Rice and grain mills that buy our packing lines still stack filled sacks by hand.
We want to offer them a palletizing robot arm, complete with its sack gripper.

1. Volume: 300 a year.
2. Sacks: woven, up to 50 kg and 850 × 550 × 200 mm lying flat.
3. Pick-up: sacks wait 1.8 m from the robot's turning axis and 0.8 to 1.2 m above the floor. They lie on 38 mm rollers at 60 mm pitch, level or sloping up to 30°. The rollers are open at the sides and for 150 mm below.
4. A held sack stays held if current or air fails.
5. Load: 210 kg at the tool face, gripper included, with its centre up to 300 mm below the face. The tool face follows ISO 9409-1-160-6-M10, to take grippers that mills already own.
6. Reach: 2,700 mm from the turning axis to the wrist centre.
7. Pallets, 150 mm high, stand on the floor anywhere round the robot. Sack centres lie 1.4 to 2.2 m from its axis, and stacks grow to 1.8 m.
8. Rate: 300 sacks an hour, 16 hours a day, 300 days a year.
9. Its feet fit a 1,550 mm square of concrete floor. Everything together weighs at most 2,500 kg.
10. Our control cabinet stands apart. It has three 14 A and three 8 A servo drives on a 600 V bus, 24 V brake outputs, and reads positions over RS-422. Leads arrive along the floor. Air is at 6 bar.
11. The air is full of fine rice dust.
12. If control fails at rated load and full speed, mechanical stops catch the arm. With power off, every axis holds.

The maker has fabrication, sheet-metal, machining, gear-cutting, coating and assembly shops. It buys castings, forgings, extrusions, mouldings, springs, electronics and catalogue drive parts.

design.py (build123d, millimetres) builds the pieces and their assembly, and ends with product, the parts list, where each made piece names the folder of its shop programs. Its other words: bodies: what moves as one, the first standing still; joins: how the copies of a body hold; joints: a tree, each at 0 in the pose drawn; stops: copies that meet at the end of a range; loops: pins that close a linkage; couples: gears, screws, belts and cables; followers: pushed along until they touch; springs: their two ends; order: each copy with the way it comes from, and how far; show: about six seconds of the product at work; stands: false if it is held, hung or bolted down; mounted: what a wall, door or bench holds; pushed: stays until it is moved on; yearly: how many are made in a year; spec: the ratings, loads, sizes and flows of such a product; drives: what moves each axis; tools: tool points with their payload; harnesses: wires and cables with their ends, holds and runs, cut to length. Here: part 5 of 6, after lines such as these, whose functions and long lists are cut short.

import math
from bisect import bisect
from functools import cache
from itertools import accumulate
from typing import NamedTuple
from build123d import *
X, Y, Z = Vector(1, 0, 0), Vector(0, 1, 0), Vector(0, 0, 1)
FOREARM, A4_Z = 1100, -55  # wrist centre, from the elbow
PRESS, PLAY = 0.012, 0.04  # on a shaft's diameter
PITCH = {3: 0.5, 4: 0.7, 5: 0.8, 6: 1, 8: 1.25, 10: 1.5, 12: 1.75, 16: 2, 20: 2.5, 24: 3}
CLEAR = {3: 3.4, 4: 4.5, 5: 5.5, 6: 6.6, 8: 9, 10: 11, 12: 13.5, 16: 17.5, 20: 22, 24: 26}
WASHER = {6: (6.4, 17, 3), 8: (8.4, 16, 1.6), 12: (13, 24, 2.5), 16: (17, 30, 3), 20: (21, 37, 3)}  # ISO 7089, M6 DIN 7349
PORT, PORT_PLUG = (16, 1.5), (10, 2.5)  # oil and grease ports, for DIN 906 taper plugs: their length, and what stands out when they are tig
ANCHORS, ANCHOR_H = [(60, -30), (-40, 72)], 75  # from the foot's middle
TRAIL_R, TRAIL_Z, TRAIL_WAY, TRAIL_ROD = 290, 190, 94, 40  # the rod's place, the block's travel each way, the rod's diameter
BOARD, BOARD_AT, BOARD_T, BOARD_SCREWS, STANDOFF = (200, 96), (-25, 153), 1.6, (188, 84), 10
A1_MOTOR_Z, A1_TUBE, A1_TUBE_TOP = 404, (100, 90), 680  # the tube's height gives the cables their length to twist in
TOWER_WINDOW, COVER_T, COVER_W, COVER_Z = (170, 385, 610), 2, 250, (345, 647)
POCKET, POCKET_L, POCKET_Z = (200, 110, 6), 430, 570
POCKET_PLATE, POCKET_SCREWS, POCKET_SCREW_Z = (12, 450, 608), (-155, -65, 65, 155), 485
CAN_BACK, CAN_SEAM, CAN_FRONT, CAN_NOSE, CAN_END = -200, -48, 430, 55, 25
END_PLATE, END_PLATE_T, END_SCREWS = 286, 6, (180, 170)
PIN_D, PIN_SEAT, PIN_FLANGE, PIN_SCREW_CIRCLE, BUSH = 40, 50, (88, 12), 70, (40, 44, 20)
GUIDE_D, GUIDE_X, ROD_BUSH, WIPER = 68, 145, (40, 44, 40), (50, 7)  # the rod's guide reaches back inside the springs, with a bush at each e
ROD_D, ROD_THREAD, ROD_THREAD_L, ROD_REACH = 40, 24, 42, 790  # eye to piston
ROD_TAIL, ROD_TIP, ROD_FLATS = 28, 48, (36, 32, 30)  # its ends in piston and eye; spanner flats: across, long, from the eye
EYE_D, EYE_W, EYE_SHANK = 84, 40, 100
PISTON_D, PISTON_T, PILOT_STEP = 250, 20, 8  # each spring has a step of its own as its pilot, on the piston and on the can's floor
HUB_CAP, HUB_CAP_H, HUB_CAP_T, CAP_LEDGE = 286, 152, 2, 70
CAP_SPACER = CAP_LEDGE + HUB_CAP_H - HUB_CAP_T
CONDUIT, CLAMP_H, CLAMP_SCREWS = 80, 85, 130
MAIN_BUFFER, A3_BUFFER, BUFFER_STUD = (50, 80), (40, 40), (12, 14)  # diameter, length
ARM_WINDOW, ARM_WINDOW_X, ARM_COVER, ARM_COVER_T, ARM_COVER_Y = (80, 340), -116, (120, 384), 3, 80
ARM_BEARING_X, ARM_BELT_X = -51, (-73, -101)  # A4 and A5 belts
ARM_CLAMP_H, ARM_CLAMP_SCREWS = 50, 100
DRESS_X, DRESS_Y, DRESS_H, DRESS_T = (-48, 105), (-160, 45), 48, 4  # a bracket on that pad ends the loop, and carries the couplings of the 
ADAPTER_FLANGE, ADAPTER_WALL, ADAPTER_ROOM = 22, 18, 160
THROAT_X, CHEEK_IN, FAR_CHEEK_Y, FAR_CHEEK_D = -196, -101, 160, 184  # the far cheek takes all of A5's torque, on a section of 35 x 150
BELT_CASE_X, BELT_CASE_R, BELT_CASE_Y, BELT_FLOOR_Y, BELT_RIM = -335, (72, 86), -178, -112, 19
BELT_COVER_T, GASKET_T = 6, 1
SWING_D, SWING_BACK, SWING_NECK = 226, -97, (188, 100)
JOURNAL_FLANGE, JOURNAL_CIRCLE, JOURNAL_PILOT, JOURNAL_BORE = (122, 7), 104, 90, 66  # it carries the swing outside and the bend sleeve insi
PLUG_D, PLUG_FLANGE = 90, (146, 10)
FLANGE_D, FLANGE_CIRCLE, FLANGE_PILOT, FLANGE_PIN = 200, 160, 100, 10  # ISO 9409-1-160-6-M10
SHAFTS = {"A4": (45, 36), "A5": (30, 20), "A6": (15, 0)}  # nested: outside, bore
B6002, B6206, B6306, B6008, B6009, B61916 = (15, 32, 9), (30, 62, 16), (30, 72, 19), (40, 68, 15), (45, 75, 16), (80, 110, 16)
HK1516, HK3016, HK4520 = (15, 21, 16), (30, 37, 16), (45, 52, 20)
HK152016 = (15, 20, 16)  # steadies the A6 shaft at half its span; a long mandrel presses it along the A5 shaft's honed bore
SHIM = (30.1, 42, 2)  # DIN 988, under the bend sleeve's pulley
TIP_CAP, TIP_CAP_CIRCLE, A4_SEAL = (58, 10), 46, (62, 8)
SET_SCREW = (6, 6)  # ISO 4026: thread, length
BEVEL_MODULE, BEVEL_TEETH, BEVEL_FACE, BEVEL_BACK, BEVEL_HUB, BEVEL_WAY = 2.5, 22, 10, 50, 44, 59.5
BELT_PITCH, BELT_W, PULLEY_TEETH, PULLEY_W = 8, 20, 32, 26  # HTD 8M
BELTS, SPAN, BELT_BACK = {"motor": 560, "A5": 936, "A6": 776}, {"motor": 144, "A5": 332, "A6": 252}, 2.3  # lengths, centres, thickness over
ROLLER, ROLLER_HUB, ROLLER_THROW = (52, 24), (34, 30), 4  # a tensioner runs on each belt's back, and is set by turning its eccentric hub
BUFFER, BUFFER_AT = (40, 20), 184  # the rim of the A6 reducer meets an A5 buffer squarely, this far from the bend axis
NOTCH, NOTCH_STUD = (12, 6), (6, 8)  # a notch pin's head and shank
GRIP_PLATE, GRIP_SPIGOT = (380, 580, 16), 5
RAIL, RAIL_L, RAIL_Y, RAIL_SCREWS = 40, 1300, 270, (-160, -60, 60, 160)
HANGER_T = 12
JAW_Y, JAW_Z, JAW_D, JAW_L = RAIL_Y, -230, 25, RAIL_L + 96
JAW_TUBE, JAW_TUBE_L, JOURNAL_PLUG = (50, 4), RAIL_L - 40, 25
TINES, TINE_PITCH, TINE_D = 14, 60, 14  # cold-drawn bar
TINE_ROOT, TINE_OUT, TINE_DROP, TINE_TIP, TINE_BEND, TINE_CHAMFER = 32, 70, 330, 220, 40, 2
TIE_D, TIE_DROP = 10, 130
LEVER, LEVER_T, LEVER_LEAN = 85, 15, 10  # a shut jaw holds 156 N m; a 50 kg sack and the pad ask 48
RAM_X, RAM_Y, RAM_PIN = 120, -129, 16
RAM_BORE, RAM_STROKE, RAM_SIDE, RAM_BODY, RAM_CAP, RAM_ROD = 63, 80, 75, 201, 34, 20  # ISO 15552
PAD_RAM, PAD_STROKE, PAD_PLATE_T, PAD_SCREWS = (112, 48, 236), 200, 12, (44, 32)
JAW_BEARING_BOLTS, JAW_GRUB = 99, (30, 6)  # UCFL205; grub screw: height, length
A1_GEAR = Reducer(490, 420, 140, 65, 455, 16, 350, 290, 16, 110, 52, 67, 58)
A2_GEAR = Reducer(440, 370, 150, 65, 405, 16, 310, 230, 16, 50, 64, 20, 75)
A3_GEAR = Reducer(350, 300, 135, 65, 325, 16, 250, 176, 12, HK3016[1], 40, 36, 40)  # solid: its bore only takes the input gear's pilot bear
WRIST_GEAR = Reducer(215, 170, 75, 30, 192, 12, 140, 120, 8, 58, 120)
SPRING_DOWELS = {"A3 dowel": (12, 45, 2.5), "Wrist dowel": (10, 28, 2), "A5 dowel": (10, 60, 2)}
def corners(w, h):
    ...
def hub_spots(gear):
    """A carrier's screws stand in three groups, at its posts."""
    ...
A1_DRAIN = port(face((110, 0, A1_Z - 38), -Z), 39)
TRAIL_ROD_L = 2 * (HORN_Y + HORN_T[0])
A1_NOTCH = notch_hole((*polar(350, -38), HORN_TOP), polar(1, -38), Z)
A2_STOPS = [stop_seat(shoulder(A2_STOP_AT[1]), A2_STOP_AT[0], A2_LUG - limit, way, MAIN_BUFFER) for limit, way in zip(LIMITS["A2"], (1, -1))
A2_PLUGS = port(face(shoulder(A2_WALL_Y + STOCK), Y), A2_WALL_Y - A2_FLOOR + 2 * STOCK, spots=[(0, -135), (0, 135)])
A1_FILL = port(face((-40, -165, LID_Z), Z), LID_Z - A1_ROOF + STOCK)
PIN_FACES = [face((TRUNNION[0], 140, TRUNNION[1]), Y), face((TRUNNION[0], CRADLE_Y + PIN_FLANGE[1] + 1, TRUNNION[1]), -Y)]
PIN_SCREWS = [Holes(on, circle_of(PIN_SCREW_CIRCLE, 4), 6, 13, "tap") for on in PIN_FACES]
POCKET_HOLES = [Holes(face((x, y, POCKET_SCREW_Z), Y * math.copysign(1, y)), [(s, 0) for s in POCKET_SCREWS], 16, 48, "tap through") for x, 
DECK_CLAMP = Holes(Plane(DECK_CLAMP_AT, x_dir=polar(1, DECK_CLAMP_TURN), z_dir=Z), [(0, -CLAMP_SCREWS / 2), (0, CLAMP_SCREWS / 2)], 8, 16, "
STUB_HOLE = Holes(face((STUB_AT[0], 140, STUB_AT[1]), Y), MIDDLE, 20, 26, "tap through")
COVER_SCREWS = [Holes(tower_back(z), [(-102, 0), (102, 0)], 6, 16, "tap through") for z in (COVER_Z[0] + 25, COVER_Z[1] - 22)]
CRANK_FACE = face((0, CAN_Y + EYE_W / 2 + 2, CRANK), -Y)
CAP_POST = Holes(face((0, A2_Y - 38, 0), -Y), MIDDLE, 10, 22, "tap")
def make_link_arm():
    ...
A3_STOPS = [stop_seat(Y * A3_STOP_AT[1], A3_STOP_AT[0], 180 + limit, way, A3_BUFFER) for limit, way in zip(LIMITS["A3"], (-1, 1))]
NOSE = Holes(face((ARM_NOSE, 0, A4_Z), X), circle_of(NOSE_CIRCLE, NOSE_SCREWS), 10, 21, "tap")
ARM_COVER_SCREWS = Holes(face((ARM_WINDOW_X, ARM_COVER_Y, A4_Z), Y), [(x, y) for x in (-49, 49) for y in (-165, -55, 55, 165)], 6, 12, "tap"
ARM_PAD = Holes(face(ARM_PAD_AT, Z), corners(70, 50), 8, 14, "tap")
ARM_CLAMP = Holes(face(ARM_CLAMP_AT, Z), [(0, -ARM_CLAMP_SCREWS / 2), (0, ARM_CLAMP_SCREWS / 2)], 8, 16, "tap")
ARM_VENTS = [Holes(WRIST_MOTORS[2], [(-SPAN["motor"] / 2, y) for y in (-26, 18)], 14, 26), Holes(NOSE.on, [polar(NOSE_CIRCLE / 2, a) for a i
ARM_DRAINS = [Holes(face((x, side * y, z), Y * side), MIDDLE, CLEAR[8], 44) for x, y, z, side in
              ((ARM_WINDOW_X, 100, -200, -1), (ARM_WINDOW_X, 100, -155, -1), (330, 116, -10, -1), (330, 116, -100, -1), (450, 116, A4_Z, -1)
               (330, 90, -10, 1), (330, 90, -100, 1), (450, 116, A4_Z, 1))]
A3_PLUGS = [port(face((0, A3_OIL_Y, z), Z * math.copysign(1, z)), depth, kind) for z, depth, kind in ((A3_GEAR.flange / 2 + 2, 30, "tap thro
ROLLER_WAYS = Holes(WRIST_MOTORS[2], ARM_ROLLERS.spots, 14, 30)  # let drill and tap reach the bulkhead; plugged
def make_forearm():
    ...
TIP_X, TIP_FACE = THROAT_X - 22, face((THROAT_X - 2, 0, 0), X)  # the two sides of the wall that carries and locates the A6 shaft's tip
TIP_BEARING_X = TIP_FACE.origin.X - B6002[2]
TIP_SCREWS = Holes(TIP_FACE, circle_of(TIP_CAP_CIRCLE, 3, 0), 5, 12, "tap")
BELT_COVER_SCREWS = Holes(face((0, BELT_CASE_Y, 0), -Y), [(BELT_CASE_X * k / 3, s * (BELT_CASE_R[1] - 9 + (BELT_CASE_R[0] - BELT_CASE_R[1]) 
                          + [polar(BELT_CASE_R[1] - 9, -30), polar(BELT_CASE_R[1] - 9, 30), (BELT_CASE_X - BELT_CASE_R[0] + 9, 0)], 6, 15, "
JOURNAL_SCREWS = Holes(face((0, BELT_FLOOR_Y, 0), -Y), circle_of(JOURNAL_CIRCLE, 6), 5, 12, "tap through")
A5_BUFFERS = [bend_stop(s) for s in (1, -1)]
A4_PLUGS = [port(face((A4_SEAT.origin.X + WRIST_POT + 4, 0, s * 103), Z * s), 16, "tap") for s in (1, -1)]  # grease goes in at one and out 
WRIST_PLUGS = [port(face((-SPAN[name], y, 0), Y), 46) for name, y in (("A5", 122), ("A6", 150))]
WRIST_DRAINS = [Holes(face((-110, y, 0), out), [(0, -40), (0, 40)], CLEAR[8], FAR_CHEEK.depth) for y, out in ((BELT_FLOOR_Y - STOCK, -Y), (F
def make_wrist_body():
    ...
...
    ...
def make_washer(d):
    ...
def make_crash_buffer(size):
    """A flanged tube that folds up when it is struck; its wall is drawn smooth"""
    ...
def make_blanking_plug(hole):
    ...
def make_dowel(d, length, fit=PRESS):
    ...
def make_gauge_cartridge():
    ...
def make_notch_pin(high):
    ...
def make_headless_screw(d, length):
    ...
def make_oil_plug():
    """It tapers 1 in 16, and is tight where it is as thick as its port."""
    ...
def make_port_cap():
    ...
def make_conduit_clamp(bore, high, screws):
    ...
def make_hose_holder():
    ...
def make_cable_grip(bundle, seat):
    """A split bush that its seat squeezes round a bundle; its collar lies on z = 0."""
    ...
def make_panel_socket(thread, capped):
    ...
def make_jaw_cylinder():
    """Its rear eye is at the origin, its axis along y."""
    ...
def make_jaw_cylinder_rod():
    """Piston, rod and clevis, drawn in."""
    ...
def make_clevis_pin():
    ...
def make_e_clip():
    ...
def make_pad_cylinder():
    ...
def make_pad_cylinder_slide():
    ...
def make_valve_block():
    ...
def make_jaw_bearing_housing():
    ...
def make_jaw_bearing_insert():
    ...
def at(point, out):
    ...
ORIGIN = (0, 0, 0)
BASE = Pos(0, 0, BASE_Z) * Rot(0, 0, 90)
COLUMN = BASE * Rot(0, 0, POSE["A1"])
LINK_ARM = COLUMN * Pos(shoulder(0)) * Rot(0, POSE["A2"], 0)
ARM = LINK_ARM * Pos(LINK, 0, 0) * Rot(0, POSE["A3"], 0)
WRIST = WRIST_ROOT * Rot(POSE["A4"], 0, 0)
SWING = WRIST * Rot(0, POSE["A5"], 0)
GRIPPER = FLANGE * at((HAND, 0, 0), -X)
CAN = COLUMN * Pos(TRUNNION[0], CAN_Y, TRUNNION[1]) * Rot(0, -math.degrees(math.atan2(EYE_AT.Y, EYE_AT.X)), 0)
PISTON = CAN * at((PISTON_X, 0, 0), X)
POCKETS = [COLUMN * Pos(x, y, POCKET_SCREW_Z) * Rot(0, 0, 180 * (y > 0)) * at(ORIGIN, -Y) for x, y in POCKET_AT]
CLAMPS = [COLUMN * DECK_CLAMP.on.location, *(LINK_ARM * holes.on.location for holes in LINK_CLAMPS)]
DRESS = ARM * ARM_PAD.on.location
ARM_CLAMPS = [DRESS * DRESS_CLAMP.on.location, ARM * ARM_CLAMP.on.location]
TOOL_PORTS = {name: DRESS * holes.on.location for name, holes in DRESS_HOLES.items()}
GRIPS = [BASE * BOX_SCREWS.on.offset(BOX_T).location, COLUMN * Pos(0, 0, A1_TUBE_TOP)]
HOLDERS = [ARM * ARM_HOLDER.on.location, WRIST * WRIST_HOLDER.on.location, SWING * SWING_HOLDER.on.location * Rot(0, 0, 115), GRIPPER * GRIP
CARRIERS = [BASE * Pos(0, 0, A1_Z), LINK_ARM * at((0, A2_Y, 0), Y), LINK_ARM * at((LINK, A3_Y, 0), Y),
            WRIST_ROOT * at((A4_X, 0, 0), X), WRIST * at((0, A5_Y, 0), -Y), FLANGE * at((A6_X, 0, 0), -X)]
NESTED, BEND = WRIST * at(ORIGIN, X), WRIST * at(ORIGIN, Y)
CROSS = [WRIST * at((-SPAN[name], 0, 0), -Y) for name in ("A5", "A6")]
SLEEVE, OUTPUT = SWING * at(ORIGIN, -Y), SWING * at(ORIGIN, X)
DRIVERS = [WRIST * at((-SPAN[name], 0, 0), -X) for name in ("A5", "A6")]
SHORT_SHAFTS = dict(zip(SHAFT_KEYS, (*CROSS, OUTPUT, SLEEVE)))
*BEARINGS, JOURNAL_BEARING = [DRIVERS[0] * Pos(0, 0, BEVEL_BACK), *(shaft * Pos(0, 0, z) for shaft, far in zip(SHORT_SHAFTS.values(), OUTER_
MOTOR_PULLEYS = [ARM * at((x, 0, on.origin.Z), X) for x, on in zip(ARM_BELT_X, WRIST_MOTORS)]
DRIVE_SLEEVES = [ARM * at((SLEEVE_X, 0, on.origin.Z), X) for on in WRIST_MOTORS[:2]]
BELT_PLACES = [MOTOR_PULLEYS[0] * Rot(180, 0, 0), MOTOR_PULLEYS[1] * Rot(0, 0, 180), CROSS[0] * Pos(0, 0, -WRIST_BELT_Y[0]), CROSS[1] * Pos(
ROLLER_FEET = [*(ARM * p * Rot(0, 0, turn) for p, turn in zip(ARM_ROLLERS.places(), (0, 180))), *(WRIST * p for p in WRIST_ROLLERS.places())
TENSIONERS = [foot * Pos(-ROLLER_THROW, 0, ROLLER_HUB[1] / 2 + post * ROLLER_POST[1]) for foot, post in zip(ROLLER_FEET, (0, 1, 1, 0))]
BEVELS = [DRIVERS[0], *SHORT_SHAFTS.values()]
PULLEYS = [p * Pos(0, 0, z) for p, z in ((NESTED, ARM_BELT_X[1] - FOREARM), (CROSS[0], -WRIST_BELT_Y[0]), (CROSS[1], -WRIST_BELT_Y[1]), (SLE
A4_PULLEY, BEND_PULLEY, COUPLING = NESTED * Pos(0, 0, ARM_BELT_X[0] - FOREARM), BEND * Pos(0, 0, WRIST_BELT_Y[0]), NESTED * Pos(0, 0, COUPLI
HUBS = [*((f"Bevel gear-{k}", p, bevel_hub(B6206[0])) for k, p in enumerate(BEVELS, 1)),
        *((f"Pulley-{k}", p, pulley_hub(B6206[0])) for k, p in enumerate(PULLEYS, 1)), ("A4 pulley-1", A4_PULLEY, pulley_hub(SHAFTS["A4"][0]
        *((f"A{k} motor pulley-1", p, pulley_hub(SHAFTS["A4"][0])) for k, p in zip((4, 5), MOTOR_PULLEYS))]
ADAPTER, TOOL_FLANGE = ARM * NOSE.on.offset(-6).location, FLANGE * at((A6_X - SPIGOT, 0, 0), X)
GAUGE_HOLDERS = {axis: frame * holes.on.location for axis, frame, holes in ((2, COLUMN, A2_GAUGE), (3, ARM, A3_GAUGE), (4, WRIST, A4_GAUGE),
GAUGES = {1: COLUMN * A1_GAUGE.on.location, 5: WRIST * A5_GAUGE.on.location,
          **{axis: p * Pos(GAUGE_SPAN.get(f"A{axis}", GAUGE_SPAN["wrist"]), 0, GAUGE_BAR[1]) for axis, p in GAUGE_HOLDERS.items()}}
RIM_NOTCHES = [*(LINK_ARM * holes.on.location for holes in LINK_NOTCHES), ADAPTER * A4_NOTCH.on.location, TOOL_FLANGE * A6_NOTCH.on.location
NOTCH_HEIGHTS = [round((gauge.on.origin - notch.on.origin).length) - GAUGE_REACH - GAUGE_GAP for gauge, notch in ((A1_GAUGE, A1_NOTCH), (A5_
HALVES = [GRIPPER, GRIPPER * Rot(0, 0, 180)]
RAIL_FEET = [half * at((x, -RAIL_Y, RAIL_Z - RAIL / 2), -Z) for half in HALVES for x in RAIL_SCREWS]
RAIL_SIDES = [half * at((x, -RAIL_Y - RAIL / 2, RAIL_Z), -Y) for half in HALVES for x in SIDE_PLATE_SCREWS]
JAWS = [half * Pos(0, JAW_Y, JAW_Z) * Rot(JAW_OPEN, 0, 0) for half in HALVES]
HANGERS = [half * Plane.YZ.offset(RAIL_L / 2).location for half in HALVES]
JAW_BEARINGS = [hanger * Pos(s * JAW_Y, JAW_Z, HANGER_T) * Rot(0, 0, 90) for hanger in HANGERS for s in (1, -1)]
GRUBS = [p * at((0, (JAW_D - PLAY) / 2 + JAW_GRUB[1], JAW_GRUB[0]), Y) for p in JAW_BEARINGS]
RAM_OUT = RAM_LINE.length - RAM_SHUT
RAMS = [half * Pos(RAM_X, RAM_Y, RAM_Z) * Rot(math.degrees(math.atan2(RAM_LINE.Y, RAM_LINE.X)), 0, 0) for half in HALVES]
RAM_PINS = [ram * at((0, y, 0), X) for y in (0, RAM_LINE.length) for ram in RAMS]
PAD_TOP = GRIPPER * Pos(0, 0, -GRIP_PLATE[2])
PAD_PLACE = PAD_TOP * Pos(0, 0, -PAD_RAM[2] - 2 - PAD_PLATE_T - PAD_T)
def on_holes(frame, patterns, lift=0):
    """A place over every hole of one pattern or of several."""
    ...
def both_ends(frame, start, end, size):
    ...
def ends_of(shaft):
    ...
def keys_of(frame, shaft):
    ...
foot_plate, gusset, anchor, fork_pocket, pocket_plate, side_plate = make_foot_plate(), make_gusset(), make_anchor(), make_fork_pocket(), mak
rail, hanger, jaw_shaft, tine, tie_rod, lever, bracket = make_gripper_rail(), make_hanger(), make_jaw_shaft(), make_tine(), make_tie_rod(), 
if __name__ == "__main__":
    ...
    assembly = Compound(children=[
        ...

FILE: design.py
        GRIPS[1] * make_cable_grip(BUNDLES["column"], A1_TUBE[1]),  # A1 cable grip-1
        COLUMN * make_rear_cover(),  # Rear cover-1
        *[p * make_screw(6, 12) for p in on_holes(COLUMN, COVER_SCREWS, COVER_T)],  # Rear cover screw
        COLUMN * STUB_HOLE.on.location * make_port_cap(),  # Port cap-1
        *[p * pocket_plate for p in POCKETS],  # Pocket plate
        *[p * at((0, POCKET_Z - POCKET_SCREW_Z, POCKET_PLATE[0] + POCKET[0] / 2), X) * fork_pocket for p in POCKETS],  # Fork pocket
        *[p * make_washer(16) for p in on_holes(COLUMN, POCKET_HOLES, POCKET_PLATE[0])],  # Pocket washer
        *[p * make_screw(16, 40) for p in on_holes(COLUMN, POCKET_HOLES, POCKET_PLATE[0] + WASHER[16][2])],  # Pocket screw
        *[p * make_crash_buffer(MAIN_BUFFER) for p in on_holes(COLUMN, A2_STOPS)],  # Stop buffer
        *[p * make_crash_buffer(A3_BUFFER) for p in on_holes(ARM, A3_STOPS)],  # A3 buffer
        *[p * make_conduit_clamp(CONDUIT, CLAMP_H, CLAMP_SCREWS) for p in CLAMPS],  # Conduit clamp
        *[p * Pos(x, y, 12) * make_screw(8, 25) for places, holes in ((CLAMPS, DECK_CLAMP), (ARM_CLAMPS, ARM_CLAMP)) for p in places for x, y in holes.spots],  # Clamp screw
        *[p * make_oil_plug() for frame, holes in ((BASE, A1_DRAIN), (COLUMN, [A1_FILL, A2_PLUGS]), (ARM, A3_PLUGS), (WRIST, WRIST_PLUGS), (SWING, SWING_PLUG),
                                                   (WRIST, A4_PLUGS), (SWING, A6_PLUGS))
          for p in on_holes(frame, holes)],  # Oil plug
        *[GAUGES[axis] * make_gauge_cartridge() for axis in range(1, 7)],  # Gauge cartridge
        GAUGE_HOLDERS[2] * make_a2_gauge_holder(),  # A2 gauge holder-1
        GAUGE_HOLDERS[3] * make_a3_gauge_holder(),  # A3 gauge holder-1
        *[GAUGE_HOLDERS[axis] * make_wrist_gauge_holder() for axis in (4, 6)],  # Wrist gauge holder
        *[p * make_screw(6, 20) for holder in GAUGE_HOLDERS.values() for p in on_holes(holder, GAUGE_HOLES)],  # Gauge screw
        *[p * make_notch_pin(NOTCH[1]) for p in RIM_NOTCHES],  # Notch pin
        BASE * A1_NOTCH.on.location * make_notch_pin(NOTCH_HEIGHTS[0]),  # A1 notch pin-1
        SWING * A5_NOTCH.on.location * make_notch_pin(NOTCH_HEIGHTS[1]),  # A5 notch pin-1

        CAN * make_counterbalance_can(),  # Counterbalance can-1
        CAN * make_can_cap(),  # Can cap-1
        *[p * make_screw(12, 160) for p in on_holes(CAN, CAN_SCREWS, CAN_SEAM - CAN_BACK - 15)],  # Can screw
        CAN * END_PLATE_SCREWS.on.location * make_end_plate(),  # End plate-1
        *[p * make_screw(8, 20) for p in on_holes(CAN, END_PLATE_SCREWS, END_PLATE_T)],  # End plate screw

        *[CAN * on.offset(-BUSH[2]).location * make_bush(BUSH) for on in CAN_SIDES],  # Bush
        *[CAN * at((x, 0, 0), X) * make_bush(ROD_BUSH) for x in (GUIDE_X + 2, CAN_FRONT - WIPER[1] - 2 - ROD_BUSH[2])],  # Rod bush
        CAN * CAN_VENTS.on.location * make_lip_seal(ROD_D, WIPER[0] + 0.3, -WIPER[1], WIPER[1]),  # Rod wiper-1
        PISTON * make_outer_spring(),  # Outer spring-1
        PISTON * Pos(0, 0, SPRING_SEATS[1][0]) * make_inner_spring(),  # Inner spring-1
        PISTON * Pos(0, 0, SPRING_SEATS[2][0]) * make_core_spring(),  # Core spring-1
        PISTON * Pos(0, 0, -PISTON_T) * make_piston(),  # Piston-1
        PISTON * Pos(0, 0, -ROD_TAIL) * make_piston_rod(),  # Piston rod-1
        PISTON * at(ORIGIN, -Z) * make_nut(ROD_THREAD, 36, 21.5),  # Piston nut-1
        CAN * Pos(EYE_AT.length, 0, 0) * make_rod_eye(),  # Rod eye-1
        COLUMN * PIN_FACES[0].location * at((0, 0, PIN_FLANGE[1]), -Z) * make_long_trunnion(),  # Long trunnion-1
        COLUMN * PIN_FACES[1].location * at((0, 0, PIN_FLANGE[1]), -Z) * make_short_trunnion(),  # Short trunnion-1
        *[p * make_screw(6, 16) for p in on_holes(COLUMN, PIN_SCREWS, PIN_FLANGE[1] - 6)],  # Trunnion screw
        LINK_ARM * CRANK_FACE.location * at((0, 0, EYE_W + 10.5), -Z) * make_crank_pin(),  # Crank pin-1
        LINK_ARM * CRANK_FACE.offset(EYE_W + 10.5).location * make_screw(12, 130),  # Crank pin screw-1

        LINK_ARM * make_link_arm(),  # Link arm-1
        LINK_ARM * CAP_POST.on.offset(CAP_LEDGE).location * make_hub_cap(),  # Hub cap-1
        LINK_ARM * CAP_POST.on.location * make_stud_part(10, 18, (), (17, CAP_SPACER), 20),  # Hub cap spacer-1
        LINK_ARM * CAP_POST.on.offset(CAP_LEDGE + HUB_CAP_H).location * make_screw(10, 16),  # Hub cap screw-1

        ARM * make_forearm(),  # Forearm-1
        ARM * ARM_COVER_SCREWS.on.location * make_arm_gasket(),  # Arm gasket-1
        ARM * ARM_COVER_SCREWS.on.offset(GASKET_T).location * make_arm_cover(),  # Arm cover-1
        *[p * make_screw(6, 12) for p in on_holes(ARM, ARM_COVER_SCREWS, GASKET_T + ARM_COVER_T)],  # Arm cover screw
        *[p * make_blanking_plug(CLEAR[8]) for p in on_holes(ARM, ARM_DRAINS, -10) + on_holes(WRIST, WRIST_DRAINS[0])],  # Blanking plug
        *[p * make_blanking_plug(ARM_VENTS[0].d) for p in on_holes(ARM, [ARM_VENTS[0], ROLLER_WAYS])],  # Large blanking plug
        *[p * make_hose_holder() for p in HOLDERS],  # Hose holder
        DRESS * make_dress_bracket(),  # Dress bracket-1
        *[p * make_screw(8, 16) for p in on_holes(ARM, ARM_PAD, DRESS_T)],  # Dress bracket screw
        *[p * make_conduit_clamp(BUNDLES["arm"], ARM_CLAMP_H, ARM_CLAMP_SCREWS) for p in ARM_CLAMPS],  # Arm clamp
        *[p * at(ORIGIN, -Z) * make_nut(8, 13, 6.8) for p in on_holes(DRESS, DRESS_CLAMP, -DRESS_T)],  # Clamp nut
        TOOL_PORTS["valves"] * make_panel_socket(16, False),  # Tool socket-1
        TOOL_PORTS["air"] * make_panel_socket(16, False),  # Tool air coupling-1
        *[p * Pos(0, 0, -DRESS_T - 4) * make_nut(16, 20, 4) for p in TOOL_PORTS.values()],  # Tool port nut
        DRIVE_SLEEVES[0] * make_a4_drive_sleeve(),  # A4 drive sleeve-1
        DRIVE_SLEEVES[1] * make_a5_drive_sleeve(),  # A5 drive sleeve-1
        *[p * key_place(SHAFTS["A4"][0], 0) * make_key(30) for p in MOTOR_PULLEYS],  # Sleeve key
        *[p * Pos(0, 0, SLEEVE_L - B6008[2]) * make_bearing_ring(B6008, True) for p in DRIVE_SLEEVES],  # Sleeve bearing outer
        *[p * Pos(0, 0, SLEEVE_L - B6008[2]) * make_bearing_ring(B6008, False) for p in DRIVE_SLEEVES],  # Sleeve bearing inner
        MOTOR_PULLEYS[0] * make_pulley(SHAFTS["A4"][0]),  # A4 motor pulley-1
        MOTOR_PULLEYS[1] * make_pulley(SHAFTS["A4"][0]),  # A5 motor pulley-1
        *[p * make_belt("motor") for p in BELT_PLACES[:2]],  # Motor belt
        *[p * make_tensioner_hub() for p in TENSIONERS],  # Tensioner hub
        *[p * make_tensioner_roller() for p in TENSIONERS],  # Tensioner roller
        *[p * make_tensioner_post() for p in ROLLER_FEET[1:3]],  # Tensioner post
        *[p * Pos(ROLLER_THROW, 0, ROLLER_HUB[1] / 2 - 11) * make_screw(10, 35) for p in TENSIONERS[::3]],  # Tensioner screw
        *[p * Pos(ROLLER_THROW, 0, ROLLER_HUB[1] / 2 - 11) * make_screw(10, 65) for p in TENSIONERS[1:3]],  # Tensioner post screw
        COUPLING * make_coupling(),  # Coupling-1
        *[p * make_screw(8, 25) for p in on_holes(COUPLING, COUPLING_SCREWS)],  # Coupling screw
        ARM * at((ARM_BEARING_X, 0, A4_Z), X) * make_bearing_ring(B6009, True),  # Shaft bearing outer-1
        ARM * at((ARM_BEARING_X, 0, A4_Z), X) * make_bearing_ring(B6009, False),  # Shaft bearing inner-1
        ARM * at((ARM_BEARING_X, 0, A4_Z), -X) * make_circlip(B6009[1]),  # Shaft bearing circlip-1
        ADAPTER * make_wrist_adapter(),  # Wrist adapter-1
        CARRIERS[3] * make_lip_seal(SHAFTS["A4"][0], A4_SEAL[0] + 0.3, -ADAPTER_WALL, A4_SEAL[1]),  # A4 shaft seal-1
        *[p * make_screw(10, 40) for p in on_holes(ARM, NOSE, ADAPTER_FLANGE)],  # Adapter screw

        WRIST * make_wrist_body(),  # Wrist body-1
        NESTED * make_a4_shaft(),  # A4 shaft-1
        NESTED * make_a5_shaft(),  # A5 shaft-1
        NESTED * make_a6_shaft(),  # A6 shaft-1
        BEND * make_bend_shaft(),  # Bend shaft-1
        CROSS[0] * Pos(0, 0, CROSS_SHAFT_Y) * make_a5_cross_shaft(),  # A5 cross shaft-1
        CROSS[1] * Pos(0, 0, CROSS_SHAFT_Y) * make_a6_cross_shaft(),  # A6 cross shaft-1
        SLEEVE * Pos(0, 0, CROSS_SHAFT_Y) * make_bend_sleeve(),  # Bend sleeve-1
        OUTPUT * Pos(0, 0, CROSS_SHAFT_Y) * make_flange_shaft(),  # Flange shaft-1
        *[p * make_key(30) for p in keys_of(NESTED, "a4_shaft") + keys_of(NESTED, "a5_shaft") + [SHORT_SHAFTS[name] * key_place(30, z) for name in SHAFT_KEYS for z in SHAFT_KEYS[name]]],  # Key
        *[p * make_key(15) for p in keys_of(NESTED, "a6_shaft") + keys_of(BEND, "bend_shaft")],  # Small key
        *[p * make_needle_bearing(HK3016) for p in both_ends(NESTED, *ends_of("a4_shaft"), HK3016)],  # Large needle bearing
        *[p * make_needle_bearing(HK1516) for p in both_ends(NESTED, *ends_of("a5_shaft"), HK1516) + both_ends(SLEEVE, CROSS_SHAFT_Y, PULLEY_END["A6"], HK1516)],  # Needle bearing
        NESTED * Pos(0, 0, STEADY_X) * make_needle_bearing(HK152016),  # Middle needle bearing-1
        NESTED * Pos(0, 0, TIP_BEARING_X) * make_bearing_ring(B6002, True),  # Tip bearing outer-1
        NESTED * Pos(0, 0, TIP_BEARING_X) * make_bearing_ring(B6002, False),  # Tip bearing inner-1
        DRIVERS[1] * at((0, 0, BEVEL_TOE), -Z) * make_tip_spacer(),  # Tip spacer-1
        WRIST * TIP_FACE.location * make_tip_cap(),  # Tip cap-1
        *[p * make_screw(5, 20) for p in on_holes(WRIST, TIP_SCREWS, TIP_CAP[1])],  # Tip cap screw
        NESTED * Pos(0, 0, SHAFT_GROOVES["a5_shaft"][0]) * make_shaft_circlip(SHAFTS["A5"][0]),  # A5 shaft circlip-1
        *[NESTED * Pos(0, 0, z) * make_shaft_circlip(SHAFTS["A6"][0]) for z in SHAFT_GROOVES["a6_shaft"]],  # A6 shaft circlip
        BEARINGS[2] * Pos(0, 0, B6206[2]) * make_long_spacer(),  # Long spacer-1
        JOURNAL_BEARING * Pos(0, 0, B6306[2]) * ring(*SHIM[:2], 0, SHIM[2]),  # Shim ring-1
        BEARINGS[4] * Pos(0, 0, B6206[2]) * make_short_spacer(),  # Short spacer-1
        *[p * make_bearing_ring(B6206, True) for p in BEARINGS],  # Bearing outer
        *[p * make_bearing_ring(B6206, False) for p in BEARINGS],  # Bearing inner
        JOURNAL_BEARING * make_bearing_ring(B6306, True),  # Journal bearing outer-1
        JOURNAL_BEARING * make_bearing_ring(B6306, False),  # Journal bearing inner-1
        *[p * make_bevel_gear(B6206[0]) for p in BEVELS],  # Bevel gear
        *[p * Pos(0, 0, BEVEL_BACK + B6206[2]) * make_circlip(B6206[1]) for p in BEVELS],  # Circlip
        DRIVERS[1] * make_bevel_gear(SHAFTS["A6"][0]),  # A6 bevel gear-1
        A4_PULLEY * make_pulley(SHAFTS["A4"][0]),  # A4 pulley-1
        *[p * make_pulley(B6206[0]) for p in PULLEYS],  # Pulley
        BEND_PULLEY * make_pulley(SHAFTS["A6"][0]),  # Bend pulley-1
        *[p * at((0, -(hub.shaft + PRESS) / 2 - SET_SCREW[1], hub.z), -Y) * make_headless_screw(*SET_SCREW) for _, p, hub in HUBS],  # Set screw
        BELT_PLACES[2] * make_belt("A5"),  # A5 belt-1
        BELT_PLACES[3] * make_belt("A6"),  # A6 belt-1
        WRIST * BELT_COVER_SCREWS.on.location * make_belt_gasket(),  # Belt gasket-1
        WRIST * BELT_COVER_SCREWS.on.offset(GASKET_T).location * make_belt_cover(),  # Belt cover-1
        *[p * make_screw(6, 20) for p in on_holes(WRIST, BELT_COVER_SCREWS, GASKET_T + BELT_COVER_T)],  # Belt cover screw
        *[p * make_stud_part(8, 10, (BUFFER,)) for p in on_holes(WRIST, A5_BUFFERS)],  # Wrist buffer
        BEND * Pos(0, 0, BELT_FLOOR_Y - JOURNAL_FLANGE[1]) * make_swing_journal(),  # Swing journal-1
        *[p * make_screw(5, 12) for p in on_holes(WRIST, JOURNAL_SCREWS, 3)],  # Journal screw
        WRIST * at((0, FAR_CHEEK_Y + PLUG_FLANGE[1], 0), -Y) * make_centring_plug(),  # Centring plug-1
        SWING * make_swing_housing(),  # Swing housing-1
        BEND * Pos(0, 0, SWING_BACK) * make_bearing_ring(B61916, True),  # Swing bearing outer-1
        BEND * Pos(0, 0, SWING_BACK) * make_bearing_ring(B61916, False),  # Swing bearing inner-1
        TOOL_FLANGE * make_tool_flange(),  # Tool flange-1

        GRIPPER * make_gripper_plate(),  # Gripper plate-1
        GRIPPER * Pos(*TOOL_PIN[0], -10) * make_dowel(FLANGE_PIN, 20),  # Dowel-1
        *[p * make_screw(10, 30) for p in on_holes(PAD_TOP, PLATE_HOLES[0]._replace(on=UNDERSIDE))],  # Tool screw
        *[p * Pos(0, -RAIL_Y, RAIL_Z) * rail for p in HALVES],  # Gripper rail
        *[p * Pos(0, 0, WASHER[6][2]) * make_screw(6, 55) for p in RAIL_FEET],  # Rail screw
        *[p * Plane((0, RAIL / 2 - RAIL_Y, -GRIP_PLATE[2]), -X, Y).location * side_plate for p in HALVES],  # Side plate
        *[p * Pos(0, 0, WASHER[6][2]) * make_screw(6, 50) for p in RAIL_SIDES],  # Side plate screw
        *[p * make_washer(6) for p in RAIL_FEET + RAIL_SIDES],  # Rail washer
        *[p * hanger for p in HANGERS],  # Hanger
        *[p * Pos(y, RAIL_Z, HANGER_T) * make_screw(8, 30) for p in HANGERS for y in (-RAIL_Y, RAIL_Y)],  # Hanger screw
        *[p * make_jaw_bearing_housing() for p in JAW_BEARINGS],  # Jaw bearing
        *[p * Rot(0, 0, 90) * make_jaw_bearing_insert() for p in JAW_BEARINGS],  # Jaw bearing insert
        *[p * make_headless_screw(6, JAW_GRUB[1]) for p in GRUBS],  # Grub screw
        *[p * Pos(s * JAW_BEARING_BOLTS / 2, 0, 13) * make_screw(12, 25) for p in JAW_BEARINGS for s in (-1, 1)],  # Jaw bearing screw
        *[p * jaw_shaft for p in JAWS],  # Jaw shaft
        *[p * at(out * (JAW_TUBE_L / 2 - JOURNAL_PLUG), out) * make_jaw_journal() for p in JAWS for out in (X, -X)],  # Jaw journal
        *[p * Pos(x, 0, 0) * tine for p in JAWS for x in TINE_X],  # Tine
        *[p * Pos(0, TINE_OUT + (TINE_D + TIE_D) / 2, -TIE_DROP) * tie_rod for p in JAWS],  # Tie rod
        *[p * Rot(-LEVER_LEAN, 0, 0) * Plane.YZ.offset(RAM_X - LEVER_T / 2).location * lever for p in JAWS],  # Jaw lever
        *[p * Pos(RAM_X, RAM_Y, -GRIP_PLATE[2]) * bracket for p in HALVES],  # Cylinder bracket
        *[p * at((RAM_X + s * BRACKET_SCREWS / 2, RAM_Y, -GRIP_PLATE[2] - BRACKET[2]), -Z) * make_screw(10, 30) for p in HALVES for s in (-1, 1)],  # Bracket screw
        *[p * make_jaw_cylinder() for p in RAMS],  # Jaw cylinder
        *[p * Pos(0, RAM_OUT, 0) * make_jaw_cylinder_rod() for p in RAMS],  # Jaw cylinder rod
        *[p * make_clevis_pin() for p in RAM_PINS],  # Clevis pin
        *[p * Pos(0, 0, BRACKET_FORK[1] / 2 + 0.2) * make_e_clip() for p in RAM_PINS],  # E-clip
        PAD_TOP * make_pad_cylinder(),  # Pad cylinder-1
        PAD_TOP * make_pad_cylinder_slide(),  # Pad cylinder slide-1
        *[GRIPPER * Pos(x, y, -2) * make_screw(6, 25) for x, y in corners(*PAD_SCREWS)],  # Pad cylinder screw
        PAD_PLACE * make_pressure_pad(),  # Pressure pad-1
        *[PAD_PLACE * at((x, y, 0), -Z) * make_screw(6, 12) for x, y in corners(*PAD_SCREWS)],  # Pad screw
        GRIPPER * VALVE_SCREWS.on.location * make_valve_block(),  # Valve block-1
        *[p * make_screw(5, 35) for p in on_holes(GRIPPER, VALVE_SCREWS, 22)],  # Valve screw
    ])


# ---------------------------------------------------------------- the list of pieces
def n(name, first, last=None):
    """Copies 1 to first, or first to last."""
    return [f"{name}-{k}" for k in (range(first, last + 1) if last else range(1, first + 1))]


def made(material, finish, *names):
    return {name: {"folder": name.lower().replace(" ", "_"), "material": material, "finish": finish} for name in names}


def bought(what, material, finish, grams, *threads, **more):
    return {"bought": what, "material": material, "finish": finish, "grams": grams, **({"threads": list(threads)} if threads else {}), **more}


def thread(male, d, start, end, pitch=None):
    return {"male": male, "d": d, "pitch": pitch or PITCH[d], "from": list(start), "to": list(end)}


def stud(d, deep, pitch=None):
    return thread(True, d, ORIGIN, (0, 0, -deep), pitch)


def ratio(gear):
    """Input turns to one turn of the carrier in its case."""
    return round(1 + gear.planet / gear.sun * gear.pins, 2) if gear.sun else 1 - gear.pins


RATINGS = {A1_GEAR: 4900, A2_GEAR: 7000, A3_GEAR: 4900, WRIST_GEAR: 1300}


def reducer_pieces(name, gear, kilograms):
    what = f"cycloidal reducer {gear.flange} mm, {abs(ratio(gear)):.0f}:1, {RATINGS[gear]} N m, with main bearings and input gear"
    taps = [thread(False, gear.screw, (x, y, 0), (x, y, gear.screw + 9)) for x, y in hub_spots(gear)]
    looks = {"reducer case": ("steel", ORANGE), "reducer seal": ("rubber FKM", "black rubber")}
    return {part if part[0] == "A" else f"{name} {part}": bought(what, *looks.get(part, ("bearing steel", "steel")), kg * 1000, *taps * (part == "reducer carrier")) for part, kg in kilograms.items()}


def motor_pieces(name, what, kilograms):
    parts = {"": ("aluminium", BLACK), " stator": ("electrical steel", "copper"), " rotor": ("steel", "steel"), " bearing": ("bearing steel", "steel"),
             " brake": ("steel", "blackened steel"), " resolver": ("electrical steel", "brass"), " seal": ("rubber FKM", "black rubber")}
    return {f"{name} motor{part}": bought(what, *looks, kg * 1000) for (part, looks), kg in zip(parts.items(), kilograms)}


def bearing_pieces(name, what, grams):
    return {f"{name} {part}": bought(what, "bearing steel", "steel", grams / 2) for part in ("outer", "inner")}


def tapped(hub):
    return [] if hub.shrunk else [thread(False, SET_SCREW[0], (0, -hub.shaft / 2, hub.z), (0, -hub.rim, hub.z))]


def bored(hub):
    return f"keyed bore {hub.shaft} {'M6' if hub.shrunk else 'H7'}"


def pulley(bore, grams):
    return bought(f"timing pulley HTD 8M, {PULLEY_TEETH} teeth, {BELT_W} mm belt, {bored(pulley_hub(bore))}", "steel", "steel", grams, *tapped(pulley_hub(bore)))


def mitre_gear(bore, grams):
    return bought(f"hardened mitre gear, module {BEVEL_MODULE}, {BEVEL_TEETH} teeth, {bored(bevel_hub(bore))}", "steel", "steel", grams, *tapped(bevel_hub(bore)))

def belt(name):
    return bought(f"timing belt HTD 8M, {BELT_W} wide, endless, {BELTS[name]} long", "rubber", "black rubber", BELTS[name] // 10, flexible=True)


ORANGE, GREEN, BLACK, GREY = "#d8602c paint", "#2f9e86 paint", "#202124 paint", "#c4c4be paint"
JAW_RAM = f"ISO air cylinder {RAM_BORE} x {RAM_STROKE} with rear eye and adjustable rod clevis, 1870 N at 6 bar, and a sprung end lock that holds the extended rod with 1500 N"
PAD_UNIT = f"guided air cylinder 32 x {PAD_STROKE}, 160 N at the 2 bar that it is given"
POWER_UNIT = "heavy-duty connector size 24, 690 V 40 A modules: bulkhead socket with locking levers, and hood"
JAW_UNIT = "two-bolt flange bearing, bore 25, with a grub screw in its inner ring"
TENSIONER = f"belt tensioner roller {ROLLER[0]} x {ROLLER[1]} with sealed ball bearing, on an eccentric hub for M10"
# Cap screws are class 12.9, and all screws go in with medium threadlocker
CAP_SCREWS = {"Guard": "M6x12", "Box": "M8x16", "Board": "M3x6", "Panel": "M5x12", "Socket": "M4x12", "Earth": "M6x12", "Main case": "M16x65", "Main hub": "M16x55", "A3 case": "M12x65",
              "A3 hub": "M12x50", "Wrist case": "M8x30", "A4 hub": "M8x35", "A5 hub": "M8x65", "A6 hub": "M8x25", "Main motor": "M12x35", "Wrist motor": "M8x25",
              "Rear cover": "M6x12", "Pocket": "M16x40", "Clamp": "M8x25", "Can": "M12x160", "End plate": "M8x20", "Trunnion": "M6x16", "Crank pin": "M12x130",
              "Arm cover": "M6x12", "Adapter": "M10x40", "Belt cover": "M6x20", "Journal": "M5x12", "Tool": "M10x30", "Rail": "M6x55", "Hanger": "M8x30",
              "Jaw bearing": "M12x25", "Bracket": "M10x30", "Side plate": "M6x50", "Hub cap": "M10x16", "Pad cylinder": "M6x25", "Pad": "M6x12", "Valve": "M5x35",
              "Gauge": "M6x20", "Box end": "M5x8", "Tip cap": "M5x20", "Tensioner": "M10x35", "Tensioner post": "M10x65", "Coupling": "M8x25", "Seam": "M5x12",
              "Dress bracket": "M8x16"}
PIECES = {
    **made("mild steel S235", GREEN, "Foot plate", "Leg", "Gusset", "Low rail", "Side rail", "Front brace", "Side brace", "Top rail", "Top plate"),
    **made("ductile iron", ORANGE, "Base", "Column"),
    **made("aluminium A356", ORANGE, "Link arm", "Forearm", "Wrist body", "Swing housing"),  # solution treated and aged to T6
    **made("aluminium A356", BLACK, "Counterbalance can", "Can cap"),
    **made("steel DC01", BLACK, "Base guard", "Rear guard", "Connector box", "Socket end", "Box end", "Rear cover", "Hub cap"),
    **made("mild steel S235", BLACK, "End plate", "Guard seam", "Dress bracket"),
    **made("mild steel S235", GREY, "Pocket plate", "Fork pocket"),
    **made("aluminium 5052-H32", ORANGE, "Arm cover", "Belt cover"),
    **made("aluminium 6061-T6", ORANGE, "Wrist adapter", "Centring plug"),
    **made("aluminium 6061-T6", "aluminium", "Tip cap", "Gripper plate", "Cylinder bracket", "Hanger", "Side plate"),
    **made("aluminium 7075-T6", "anodised aluminium", "Piston"),
    **made("aluminium 6063-T6", "aluminium", "Gripper rail"),
    **made("alloy steel 42CrMo4", "steel", "Long trunnion", "Short trunnion", "Piston rod", "A4 shaft", "A5 shaft", "A6 shaft", "Bend shaft",
           "A5 cross shaft", "A6 cross shaft", "Bend sleeve", "Flange shaft", "A4 drive sleeve", "A5 drive sleeve"),
    **made("steel C45", "steel", "A1 cable tube"),  # hardened and ground where the centre gear's needles and the seal run
    **made("steel C45", "blackened steel", "Swing journal", "Tool flange", "Trailing stop"),
    **made("free-cutting steel 11SMnPb30", "blackened steel", "Long spacer", "Short spacer", "Tip spacer", "Tensioner post"),
    **made("mild steel S235", "zinc steel", "A2 gauge holder", "A3 gauge holder", "Wrist gauge holder"),
    **made("case-hardening steel 16MnCr5", "steel", "A1 pinion", "A3 pinion", "Crank pin"),
    # The springs are hot-wound, peened and preset. Their grade is 52CrMoV4
    **made("spring steel", "blackened steel", "Outer spring", "Inner spring", "Core spring"),
    **made("stainless steel 304", "stainless steel", "Connector panel", "Jaw shaft", "Jaw journal", "Tine", "Tie rod", "Jaw lever", "Pressure pad"),
    **made("rubber NBR", "black rubber", "Belt gasket", "Arm gasket", "Panel gasket"),
    **made("FR4", "green plastic", "Resolver board"),

    **reducer_pieces("A1", A1_GEAR, {"reducer case": 36, "reducer seal": 0.2, "main bearing": 3.5, "reducer carrier": 46, "cycloid disc": 14, "crankshaft": 3, "centre gear": 8, "centre bearing": 0.3}),
    **reducer_pieces("A2", A2_GEAR, {"reducer case": 30, "reducer seal": 0.2, "main bearing": 2.8, "reducer carrier": 42, "cycloid disc": 12, "crankshaft": 3.5, "input gear": 0.5}),
    **reducer_pieces("A3", A3_GEAR, {"reducer case": 17, "reducer seal": 0.1, "main bearing": 1.7, "reducer carrier": 24, "cycloid disc": 6.8, "crankshaft": 1.5, "centre gear": 5.2, "centre bearing": 0.03}),
    **reducer_pieces("Wrist", WRIST_GEAR, {"reducer case": 3.7, "reducer seal": 0.04, "main bearing": 0.3, "reducer carrier": 4.7, "cycloid disc": 1.4,
                                                 "A4 eccentric": 0.4, "A5 eccentric": 1, "A6 eccentric": 0.8}),
    **motor_pieces("Main", "AC servo motor 180 mm, 600 V bus, 4.9 kW, 26 N m, 14 A, with 24 V holding brake 60 N m, resolver, thermistor and double-lip FKM shaft seal", (5.5, 10, 6, 0.25, 3.5, 0.3, 0.012)),
    **motor_pieces("Wrist", "AC servo motor 130 mm, 600 V bus, 2.5 kW, 13 N m, 8 A, with 24 V holding brake 28 N m, resolver and thermistor", (2.6, 2.6, 2.6, 0.12, 1.4, 0.2)),
    **bearing_pieces("Bearing", "ball bearing 6206-2RS, 30 x 62 x 16", 200),
    **bearing_pieces("Input bearing", "ball bearing 6206, open, 30 x 62 x 16", 200),
    **bearing_pieces("Journal bearing", "ball bearing 6306-2RS, 30 x 72 x 19", 350),
    **bearing_pieces("Tip bearing", "ball bearing 6002-2RS, 15 x 32 x 9", 30),
    **bearing_pieces("Shaft bearing", "ball bearing 6009-2RS, 45 x 75 x 16", 250),
    **bearing_pieces("Sleeve bearing", "ball bearing 6008-2RS, 40 x 68 x 15", 190),
    **bearing_pieces("Swing bearing", "ball bearing 61916-2RS, 80 x 110 x 16", 380),
    "Needle bearing": bought("drawn-cup needle bearing HK1516-2RS, sealed", "bearing steel", "steel", 15),
    "Middle needle bearing": bought("drawn-cup needle bearing HK152016, 15 x 20 x 16", "bearing steel", "steel", 12),  # in the grease between the two sealed ones
    "Large needle bearing": bought("drawn-cup needle bearing HK3016-2RS, sealed", "bearing steel", "steel", 31),
    "Pinion bearing": bought("drawn-cup needle bearing HK4520", "bearing steel", "steel", 56),
    "Bush": bought("wrapped bush 40 x 44 x 20, PTFE lined", "bronze", "bronze", 40),
    "Rod bush": bought("wrapped bush 40 x 44 x 40, PTFE lined", "bronze", "bronze", 80),
    "Rod wiper": bought("rod wiper 40 x 50 x 7", "rubber NBR", "black rubber", 8),
    "Rod eye": bought("rod eye with needle bearing, bore 40, M24", "steel", "blackened steel", 1600, thread(False, ROD_THREAD, (9 - EYE_SHANK, 0, 0), (ROD_TIP + 5 - EYE_SHANK, 0, 0))),
    **dict.fromkeys(("Key", "Sleeve key"), bought("parallel key DIN 6885-3, 8 x 5 x 22", "steel", "steel", 6)),
    "Small key": bought("parallel key DIN 6885 A, 5 x 5 x 25", "steel", "steel", 5),
    "Bevel gear": mitre_gear(30, 220), "A6 bevel gear": mitre_gear(15, 340),
    "Circlip": bought("internal circlip DIN 472, 62 x 2", "spring steel", "blackened steel", 12, flexible=True),
    "Shaft bearing circlip": bought("internal circlip DIN 472, 75 x 2.5", "spring steel", "blackened steel", 19, flexible=True),
    "A5 shaft circlip": bought("external circlip DIN 471, 30 x 1.5", "spring steel", "blackened steel", 3, flexible=True),
    "A6 shaft circlip": bought("external circlip DIN 471, 15 x 1", "spring steel", "blackened steel", 0.7, flexible=True),
    "Set screw": {"bought": "ISO4026 M6x6"},
    "Shim ring": bought("shim ring DIN 988, 30 x 42 x 2", "steel", "steel", 11),
    "Pinion ring": bought("hardened and ground sleeve 46 x 52 x 40", "bearing steel", "steel", 145),
    "Pulley": pulley(30, 850), "A4 pulley": pulley(45, 680), "Bend pulley": pulley(15, 950),
    "A4 motor pulley": pulley(45, 680), "A5 motor pulley": pulley(45, 680),
    "Tensioner hub": bought(TENSIONER, "steel", "zinc steel", 210), "Tensioner roller": bought(TENSIONER, "bearing steel", "steel", 180),
    "Motor belt": belt("motor"), "A5 belt": belt("A5"), "A6 belt": belt("A6"),
    "Coupling": bought("metal bellows coupling 60 N m with slit clamp hubs, bores 22 (keyed) and 15", "aluminium", "aluminium", 420,
                       *(thread(False, holes.d, holes.on.offset(-9).origin, holes.on.offset(-28).origin) for holes in COUPLING_SCREWS)),
    "A1 tube seal": bought("shaft seal 100 x 120 x 12, double lip", "rubber FKM", "black rubber", 70),
    "A4 shaft seal": bought("shaft seal 45 x 62 x 8, double lip", "rubber FKM", "black rubber", 20),
    "Oil plug": bought("taper screw plug DIN 906, M16 x 1.5, coated with sealant", "steel", "zinc steel", 13, stud(PORT[0], PORT_PLUG[0] - PORT_PLUG[1], PORT[1])),
    "Blanking plug": bought("push-in blanking plug for hole 9", "rubber NBR", "black rubber", 1),
    "Large blanking plug": bought("push-in blanking plug for hole 14", "rubber NBR", "black rubber", 3),
    "Gauge cartridge": bought("zeroing gauge cartridge with sprung pin and cap, M10", "steel", "zinc steel", 35, stud(10, 10)),
    **{name: bought(f"hardened vee rest pin {NOTCH[0]} x {high}, shank {NOTCH_STUD[0]}", "steel", "blackened steel", high + 1)
       for name, high in zip(("Notch pin", "A1 notch pin", "A5 notch pin"), (NOTCH[1], *NOTCH_HEIGHTS))},
    "Stop rod": bought(f"hardened and ground shaft {TRAIL_ROD} f7 x {TRAIL_ROD_L:.0f}", "steel", "steel", 5200), "Stop rod screw": {"bought": "ISO4026 M8x12"},
    **{name: bought(f"single-use crash buffer {d} x {long} on a stud M12: {rating}", "aluminium", "black plastic", grams, stud(*BUFFER_STUD))
       for names, (d, long), rating, grams in ((("A1 buffer", "Stop buffer"), MAIN_BUFFER, "3.8 kJ in 45 mm, 120 kN at most", 290), (("A3 buffer",), A3_BUFFER, "1.2 kJ in 22 mm, 77 kN at most", 105))
       for name in names},
    "Wrist buffer": bought("polyurethane buffer 40 x 20, 95 Shore A, M8", "rubber PUR", "black rubber", 50, stud(8, 10)),
    "Port cap": bought("conduit end cap NW70 on a stud M20", "PA6", "black plastic", 250, stud(20, 20)),
    "Conduit clamp": bought("hinged conduit clamp 80 with foot", "PA6", "black plastic", 380),
    "Arm clamp": bought(f"hinged cable clamp {BUNDLES['arm']} with foot", "PA6", "black plastic", 190),
    "Hose holder": bought("hinged hose clamp that swivels on a stud M10", "aluminium", "black plastic", 50, stud(10, 12)),
    "Box cable grip": bought("split cable grip 54", "rubber NBR", "black rubber", 25),
    "A1 cable grip": bought("split cable grip 90", "rubber NBR", "black rubber", 130),
    "Motor socket": bought(POWER_UNIT, "aluminium", "dark grey paint", 380),
    "Motor plug": bought(POWER_UNIT, "aluminium", "dark grey paint", 520),
    "Data socket": bought("M23 panel socket, 12 pins", "brass", "nickel", 60, stud(25, 14, 1.5), thread(True, 23, (0, 0, 18), (0, 0, 4), 1)),
    "Data plug": bought("M23 cable plug, 12 pins", "brass", "nickel", 90, thread(False, 23, ORIGIN, (0, 0, 12), 1)),
    "Valve socket": bought("round panel socket, 4 pins", "brass", "nickel", 25, stud(16, 14, 1.5), thread(True, 14, (0, 0, 18), (0, 0, 4), 1)),
    "Valve plug": bought("round cable plug, 4 pins", "PA6", "black plastic", 20, thread(False, 14, ORIGIN, (0, 0, 12), 1)),
    "Air bulkhead": bought("push-in bulkhead union for hose 8", "brass", "nickel", 30, stud(16, 14, 1.5)),
    "Tool socket": bought("M12 panel socket, 4 pins, with potted solder cups", "brass", "nickel", 25, stud(16, 14, 1.5)),
    "Tool air coupling": bought("self-sealing push-in bulkhead union for hose 8", "brass", "nickel", 30, stud(16, 14, 1.5)),
    "Service socket": bought("M23 panel socket with cap", "brass", "nickel", 80, stud(25, 14, 1.5)),
    "Zeroing socket": bought("M23 panel socket with square flange and cap", "brass", "nickel", 80, stud(25, 14, 1.5)),
    "Spare air bulkhead": bought("push-in bulkhead union for hose 8, with blanking plug", "brass", "red plastic", 30, stud(16, 14, 1.5)),
    "Spare socket": bought("M12 panel socket with cap", "brass", "black plastic", 30, stud(16, 14, 1.5)),
    "Tool power socket": bought("M40 panel socket with cap", "brass", "nickel", 220, stud(40, 14, 1.5)),
    **{name: bought(f"lock nut M{d} x 1.5", "brass", "nickel", d // 3, thread(False, d, ORIGIN, (0, 0, 4), 1.5))
       for name, d in (("Small socket nut", 16), ("Tool port nut", 16), ("Socket nut", 25), ("Large socket nut", 40))},
    "Standoff": bought("hexagon standoff M3 x 10, male and female", "brass", "nickel", 2, stud(3, 5), thread(False, 3, (0, 0, STANDOFF), (0, 0, STANDOFF - 7))),
    "Jaw cylinder": bought(JAW_RAM, "aluminium", "anodised aluminium", 2000), "Jaw cylinder rod": bought(JAW_RAM, "steel", "chrome", 950),
    "Pad cylinder": bought(PAD_UNIT, "aluminium", "anodised aluminium", 2400, *(thread(False, 6, (x, y, 0), (x, y, -14)) for x, y in corners(*PAD_SCREWS))),
    "Pad cylinder slide": bought(PAD_UNIT, "steel", "chrome", 1400, *(thread(False, 6, (x, y, -PAD_RAM[2] - 2 - PAD_PLATE_T), (x, y, -PAD_RAM[2] - 2)) for x, y in corners(*PAD_SCREWS))),
    "Valve block": bought("valve block, three 5/2 solenoid valves 24 V 1.5 W, with inlet check valve, silencers and a regulator for the middle valve",
                          "aluminium", "dark grey plastic", 700),  # without current the jaws shut and the pad rises
    "Jaw bearing": bought(JAW_UNIT, "cast iron", "grey paint", 430), "Jaw bearing insert": bought(JAW_UNIT, "bearing steel", "steel", 190, thread(False, 6, (JAW_D / 2, 0, JAW_GRUB[0]), (18, 0, JAW_GRUB[0]))),
    "Grub screw": {"bought": "ISO4026 M6x6"},
    "Clevis pin": bought("grooved clevis pin 16 x 37", "steel", "zinc steel", 65), "E-clip": {"bought": "DIN6799 12"},
    "A2 hub washer": {"bought": "ISO7089 M16"}, "A3 hub washer": {"bought": "ISO7089 M12"}, "Wrist hub washer": {"bought": "ISO7089 M8"},  # 300 HV; they spread the heads' load on aluminium
    "Pocket washer": {"bought": "ISO7089 M16"},
    "Rail washer": bought("thick washer DIN 7349 for M6", "steel", "zinc steel", 5),
    "Weld nut": bought("hexagon weld nut DIN 929 M5", "steel", "steel", 2, thread(False, 5, ORIGIN, (0, 0, 4))),
    "Motor socket nut": {"bought": "ISO4032 M4"}, "Earth nut": {"bought": "ISO4032 M6"}, "Seam nut": {"bought": "ISO4032 M5"}, "Clamp nut": {"bought": "ISO4032 M8"},
    "Earth washer": bought("toothed lock washer DIN 6798 for M6", "spring steel", "zinc steel", 0.4),
    "Anchor": bought("bonded floor anchor M20 x 260", "steel", "zinc steel", 185, thread(True, 20, (0, 0, ANCHOR_H), ORIGIN)),
    "Anchor washer": {"bought": "ISO7089 M20"}, "Anchor nut": {"bought": "ISO4032 M20"},
    "Base bolt": bought("hexagon bolt M24 x 65, class 8.8", "steel", "blackened steel", 330, stud(24, 65)),
    "Piston nut": bought("all-metal lock nut M24, class 10", "steel", "blackened steel", 110, thread(False, 24, ORIGIN, (0, 0, 21.5))),
    "Hub cap spacer": bought("hexagon spacer M10 x 220, male and female", "steel", "zinc steel", 430, stud(10, 18), thread(False, 10, (0, 0, CAP_SPACER), (0, 0, CAP_SPACER - 20))),
    "Dowel": {"bought": "ISO2338 10x20"},
    **{name: bought(f"slotted spring pin ISO 8752 {d} x {long}, heavy duty", "spring steel", "blackened steel", round((d - wall) * wall * long / 44))
       for name, (d, long, wall) in SPRING_DOWELS.items()},
    "Locating pin": bought("hardened locating pin 20 x 50", "steel", "steel", 120),
    **{f"{name} screw": {"bought": f"ISO4762 {size}", "finish": "blackened steel"} for name, size in CAP_SCREWS.items()},
}
PIECES["Piston rod"]["threads"] = [thread(True, ROD_THREAD, (0, 0, z), (0, 0, z + ROD_THREAD_L)) for z in (0, TURNED["piston_rod"][0][-1][1] - ROD_THREAD_L)]


# ---------------------------------------------------------------- what moves as one
def case(name, k=1):
    return [f"{name} reducer case-{k}", f"{name} reducer seal-{k}", *n(f"{name} main bearing", 2 * k - 1, 2 * k)]


def carrier(name, k=1):
    return [f"{name} reducer carrier-{k}", *n(f"{name} cycloid disc", 2 * k - 1, 2 * k), *n(f"{name} crankshaft", 3 * (name != "Wrist"))]


def stator(name, k):
    return [f"{name} motor{part}-{k}" for part in ("", " stator", " brake", " resolver", *[" seal"] * (name == "Main"))] + n(f"{name} motor bearing", 2 * k - 1, 2 * k)


def motor_screws(name, k):
    return n(f"{name} motor screw", 4 * k - 3, 4 * k)


def motors(name, *numbers):
    return [copy for k in numbers for copy in stator(name, k) + motor_screws(name, k)]


def bearing(name, k=1):
    return [f"{name} outer-{k}", f"{name} inner-{k}"]


def far_bearing(k):
    """A short shaft's bearing at the end away from its bevel gear."""
    return bearing("Bearing", 2 * k + 1) if k < len(SHORT_SHAFTS) else bearing("Journal bearing")


def short_shaft(name, k, last):
    return [f"{name}-1", *n("Key", 2 * k + 3, 2 * k + 4), f"Bearing inner-{2 * k}", far_bearing(k)[1], f"Bevel gear-{k + 1}", last]


def tines(k):
    return n("Tine", TINES * (k - 1) + 1, TINES * k)


def set_screws(*copies):
    return [f"Set screw-{k}" for k, (hub, _, _) in enumerate(HUBS, 1) if hub in copies]


# Each shaft first, then what sits on it or in it
SHAFT_SETS = {
    "A1 rotor": ["Main motor rotor-1", "A1 pinion-1"], "A2 rotor": ["Main motor rotor-2", "A2 input gear-1"], "A3 rotor": ["Main motor rotor-3", "A3 pinion-1"],
    **{f"A{k + 3} rotor": [f"A{k + 3} drive sleeve-1", f"Wrist motor rotor-{k}", f"Sleeve key-{k}", f"A{k + 3} motor pulley-1", f"Sleeve bearing inner-{k}"] for k in (1, 2)},
    "A4 shaft": ["A4 shaft-1", *n("Key", 2), "A4 pulley-1", "A4 eccentric-1", "Shaft bearing inner-1", *n("Large needle bearing", 2)],
    "A5 shaft": ["A5 shaft-1", *n("Key", 3, 4), "Pulley-1", "Bevel gear-1", "Bearing inner-1", *n("Needle bearing", 2), "Middle needle bearing-1"],
    "A6 shaft": ["A6 shaft-1", "Small key-1", "A6 bevel gear-1", "Tip bearing inner-1"],
    "A5 cross shaft": short_shaft("A5 cross shaft", 1, "Pulley-2"), "A6 cross shaft": short_shaft("A6 cross shaft", 2, "Pulley-3"),
    "bend sleeve": short_shaft("Bend sleeve", 4, "Pulley-4") + n("Needle bearing", 3, 4), "flange shaft": short_shaft("Flange shaft", 3, "A6 eccentric-1"),
    "bend shaft": ["Bend shaft-1", *n("Small key", 2, 3), "Bend pulley-1", "A5 eccentric-1"],
}
SPRING_COPIES = ["Outer spring-1", "Inner spring-1", "Core spring-1"]
BODIES = {
    "base": ["Base-1"],
    "column": ["Column-1", *case("A1"), *case("A2"), *n("Main case screw", 32), *motors("Main", 1, 2), "A1 cable tube-1", "A1 cable grip-1", "Rear cover-1", *n("Rear cover screw", 4),
               "Port cap-1", *n("Pocket plate", 2), *n("Fork pocket", 2), *n("Pocket screw", 8), *n("Pocket washer", 8), *n("Stop buffer", 2), "Conduit clamp-1", *n("Clamp screw", 2), *n("Oil plug", 2, 4),
               *n("Gauge cartridge", 2), "A2 gauge holder-1", *n("Gauge screw", 2), "Long trunnion-1", "Short trunnion-1", *n("Trunnion screw", 8)],
    "link arm": ["Link arm-1", *carrier("A2"), *carrier("A3"), *n("Main hub screw", 13, 24), *n("A3 hub screw", 12), *n("A2 hub washer", 12), *n("A3 hub washer", 12),
                 "Hub cap-1", "Hub cap spacer-1", "Hub cap screw-1", "A3 centre bearing-1", *n("A3 dowel", 3), *n("Notch pin", 2),
                 "Crank pin-1", "Crank pin screw-1", *n("Conduit clamp", 2, 3), *n("Clamp screw", 3, 6), "Earth washer-2", "Earth screw-2"],
    "forearm": ["Forearm-1", *case("A3"), *n("A3 case screw", 16), *motors("Main", 3), *motors("Wrist", 1, 2, 3), "Input bearing outer-1", "Arm cover-1", *n("Arm cover screw", 8),
                "Dress bracket-1", *n("Dress bracket screw", 4), *n("Arm clamp", 2), *n("Clamp screw", 7, 10), *n("Clamp nut", 2), "Tool socket-1", "Tool air coupling-1", *n("Tool port nut", 2),
                "Hose holder-1", *n("Motor belt", 2), "Shaft bearing outer-1", "Wrist adapter-1", *n("Adapter screw", 12), *carrier("Wrist", 1), *n("A4 hub screw", 12),
                *n("A3 buffer", 2), *n("Oil plug", 5, 6), "Gauge cartridge-3", "Arm gasket-1", *n("Blanking plug", 8), *n("Large blanking plug", 4),
                "A3 gauge holder-1", *n("Gauge screw", 3, 4), "Notch pin-3", "Pinion bearing-1", *n("Sleeve bearing outer", 2), "Shaft bearing circlip-1", "A4 shaft seal-1",
                *n("Tensioner hub", 2), "Tensioner screw-1", "Tensioner post-1", "Tensioner post screw-1", *n("Wrist hub washer", 12), *n("Wrist dowel", 3)],
    "wrist": ["Wrist body-1", *case("Wrist", 1), *n("Wrist case screw", 12), *carrier("Wrist", 2), *n("A5 hub screw", 12), "Centring plug-1", "Swing journal-1", *n("Journal screw", 6),
              "Swing bearing inner-1", "Journal bearing outer-1", *n("Bearing outer", 5), "Tip bearing outer-1", "A5 belt-1", "A6 belt-1", "Belt gasket-1", "Belt cover-1", *n("Belt cover screw", 11),
              *n("Wrist buffer", 2), *n("Oil plug", 7, 8), "Gauge cartridge-4", "Hose holder-2", *n("Circlip", 3), *n("Blanking plug", 9, 10),
              "Gauge cartridge-5", "Wrist gauge holder-1", *n("Gauge screw", 5, 6), *n("Oil plug", 10, 11), "Tip cap-1", *n("Tip cap screw", 3),
              *n("Tensioner hub", 3, 4), "Tensioner screw-2", "Tensioner post-2", "Tensioner post screw-2", *n("Wrist hub washer", 13, 24), *n("A5 dowel", 3)],
    "swing": ["Swing housing-1", *case("Wrist", 2), *case("Wrist", 3), *n("Wrist case screw", 13, 36), "Swing bearing outer-1", *n("Bearing outer", 6, 8), "Oil plug-9", "Hose holder-3",
              "Gauge cartridge-6", "Wrist gauge holder-2", *n("Gauge screw", 7, 8), "A5 notch pin-1", *n("Oil plug", 12, 13), *n("Circlip", 4, 5)],
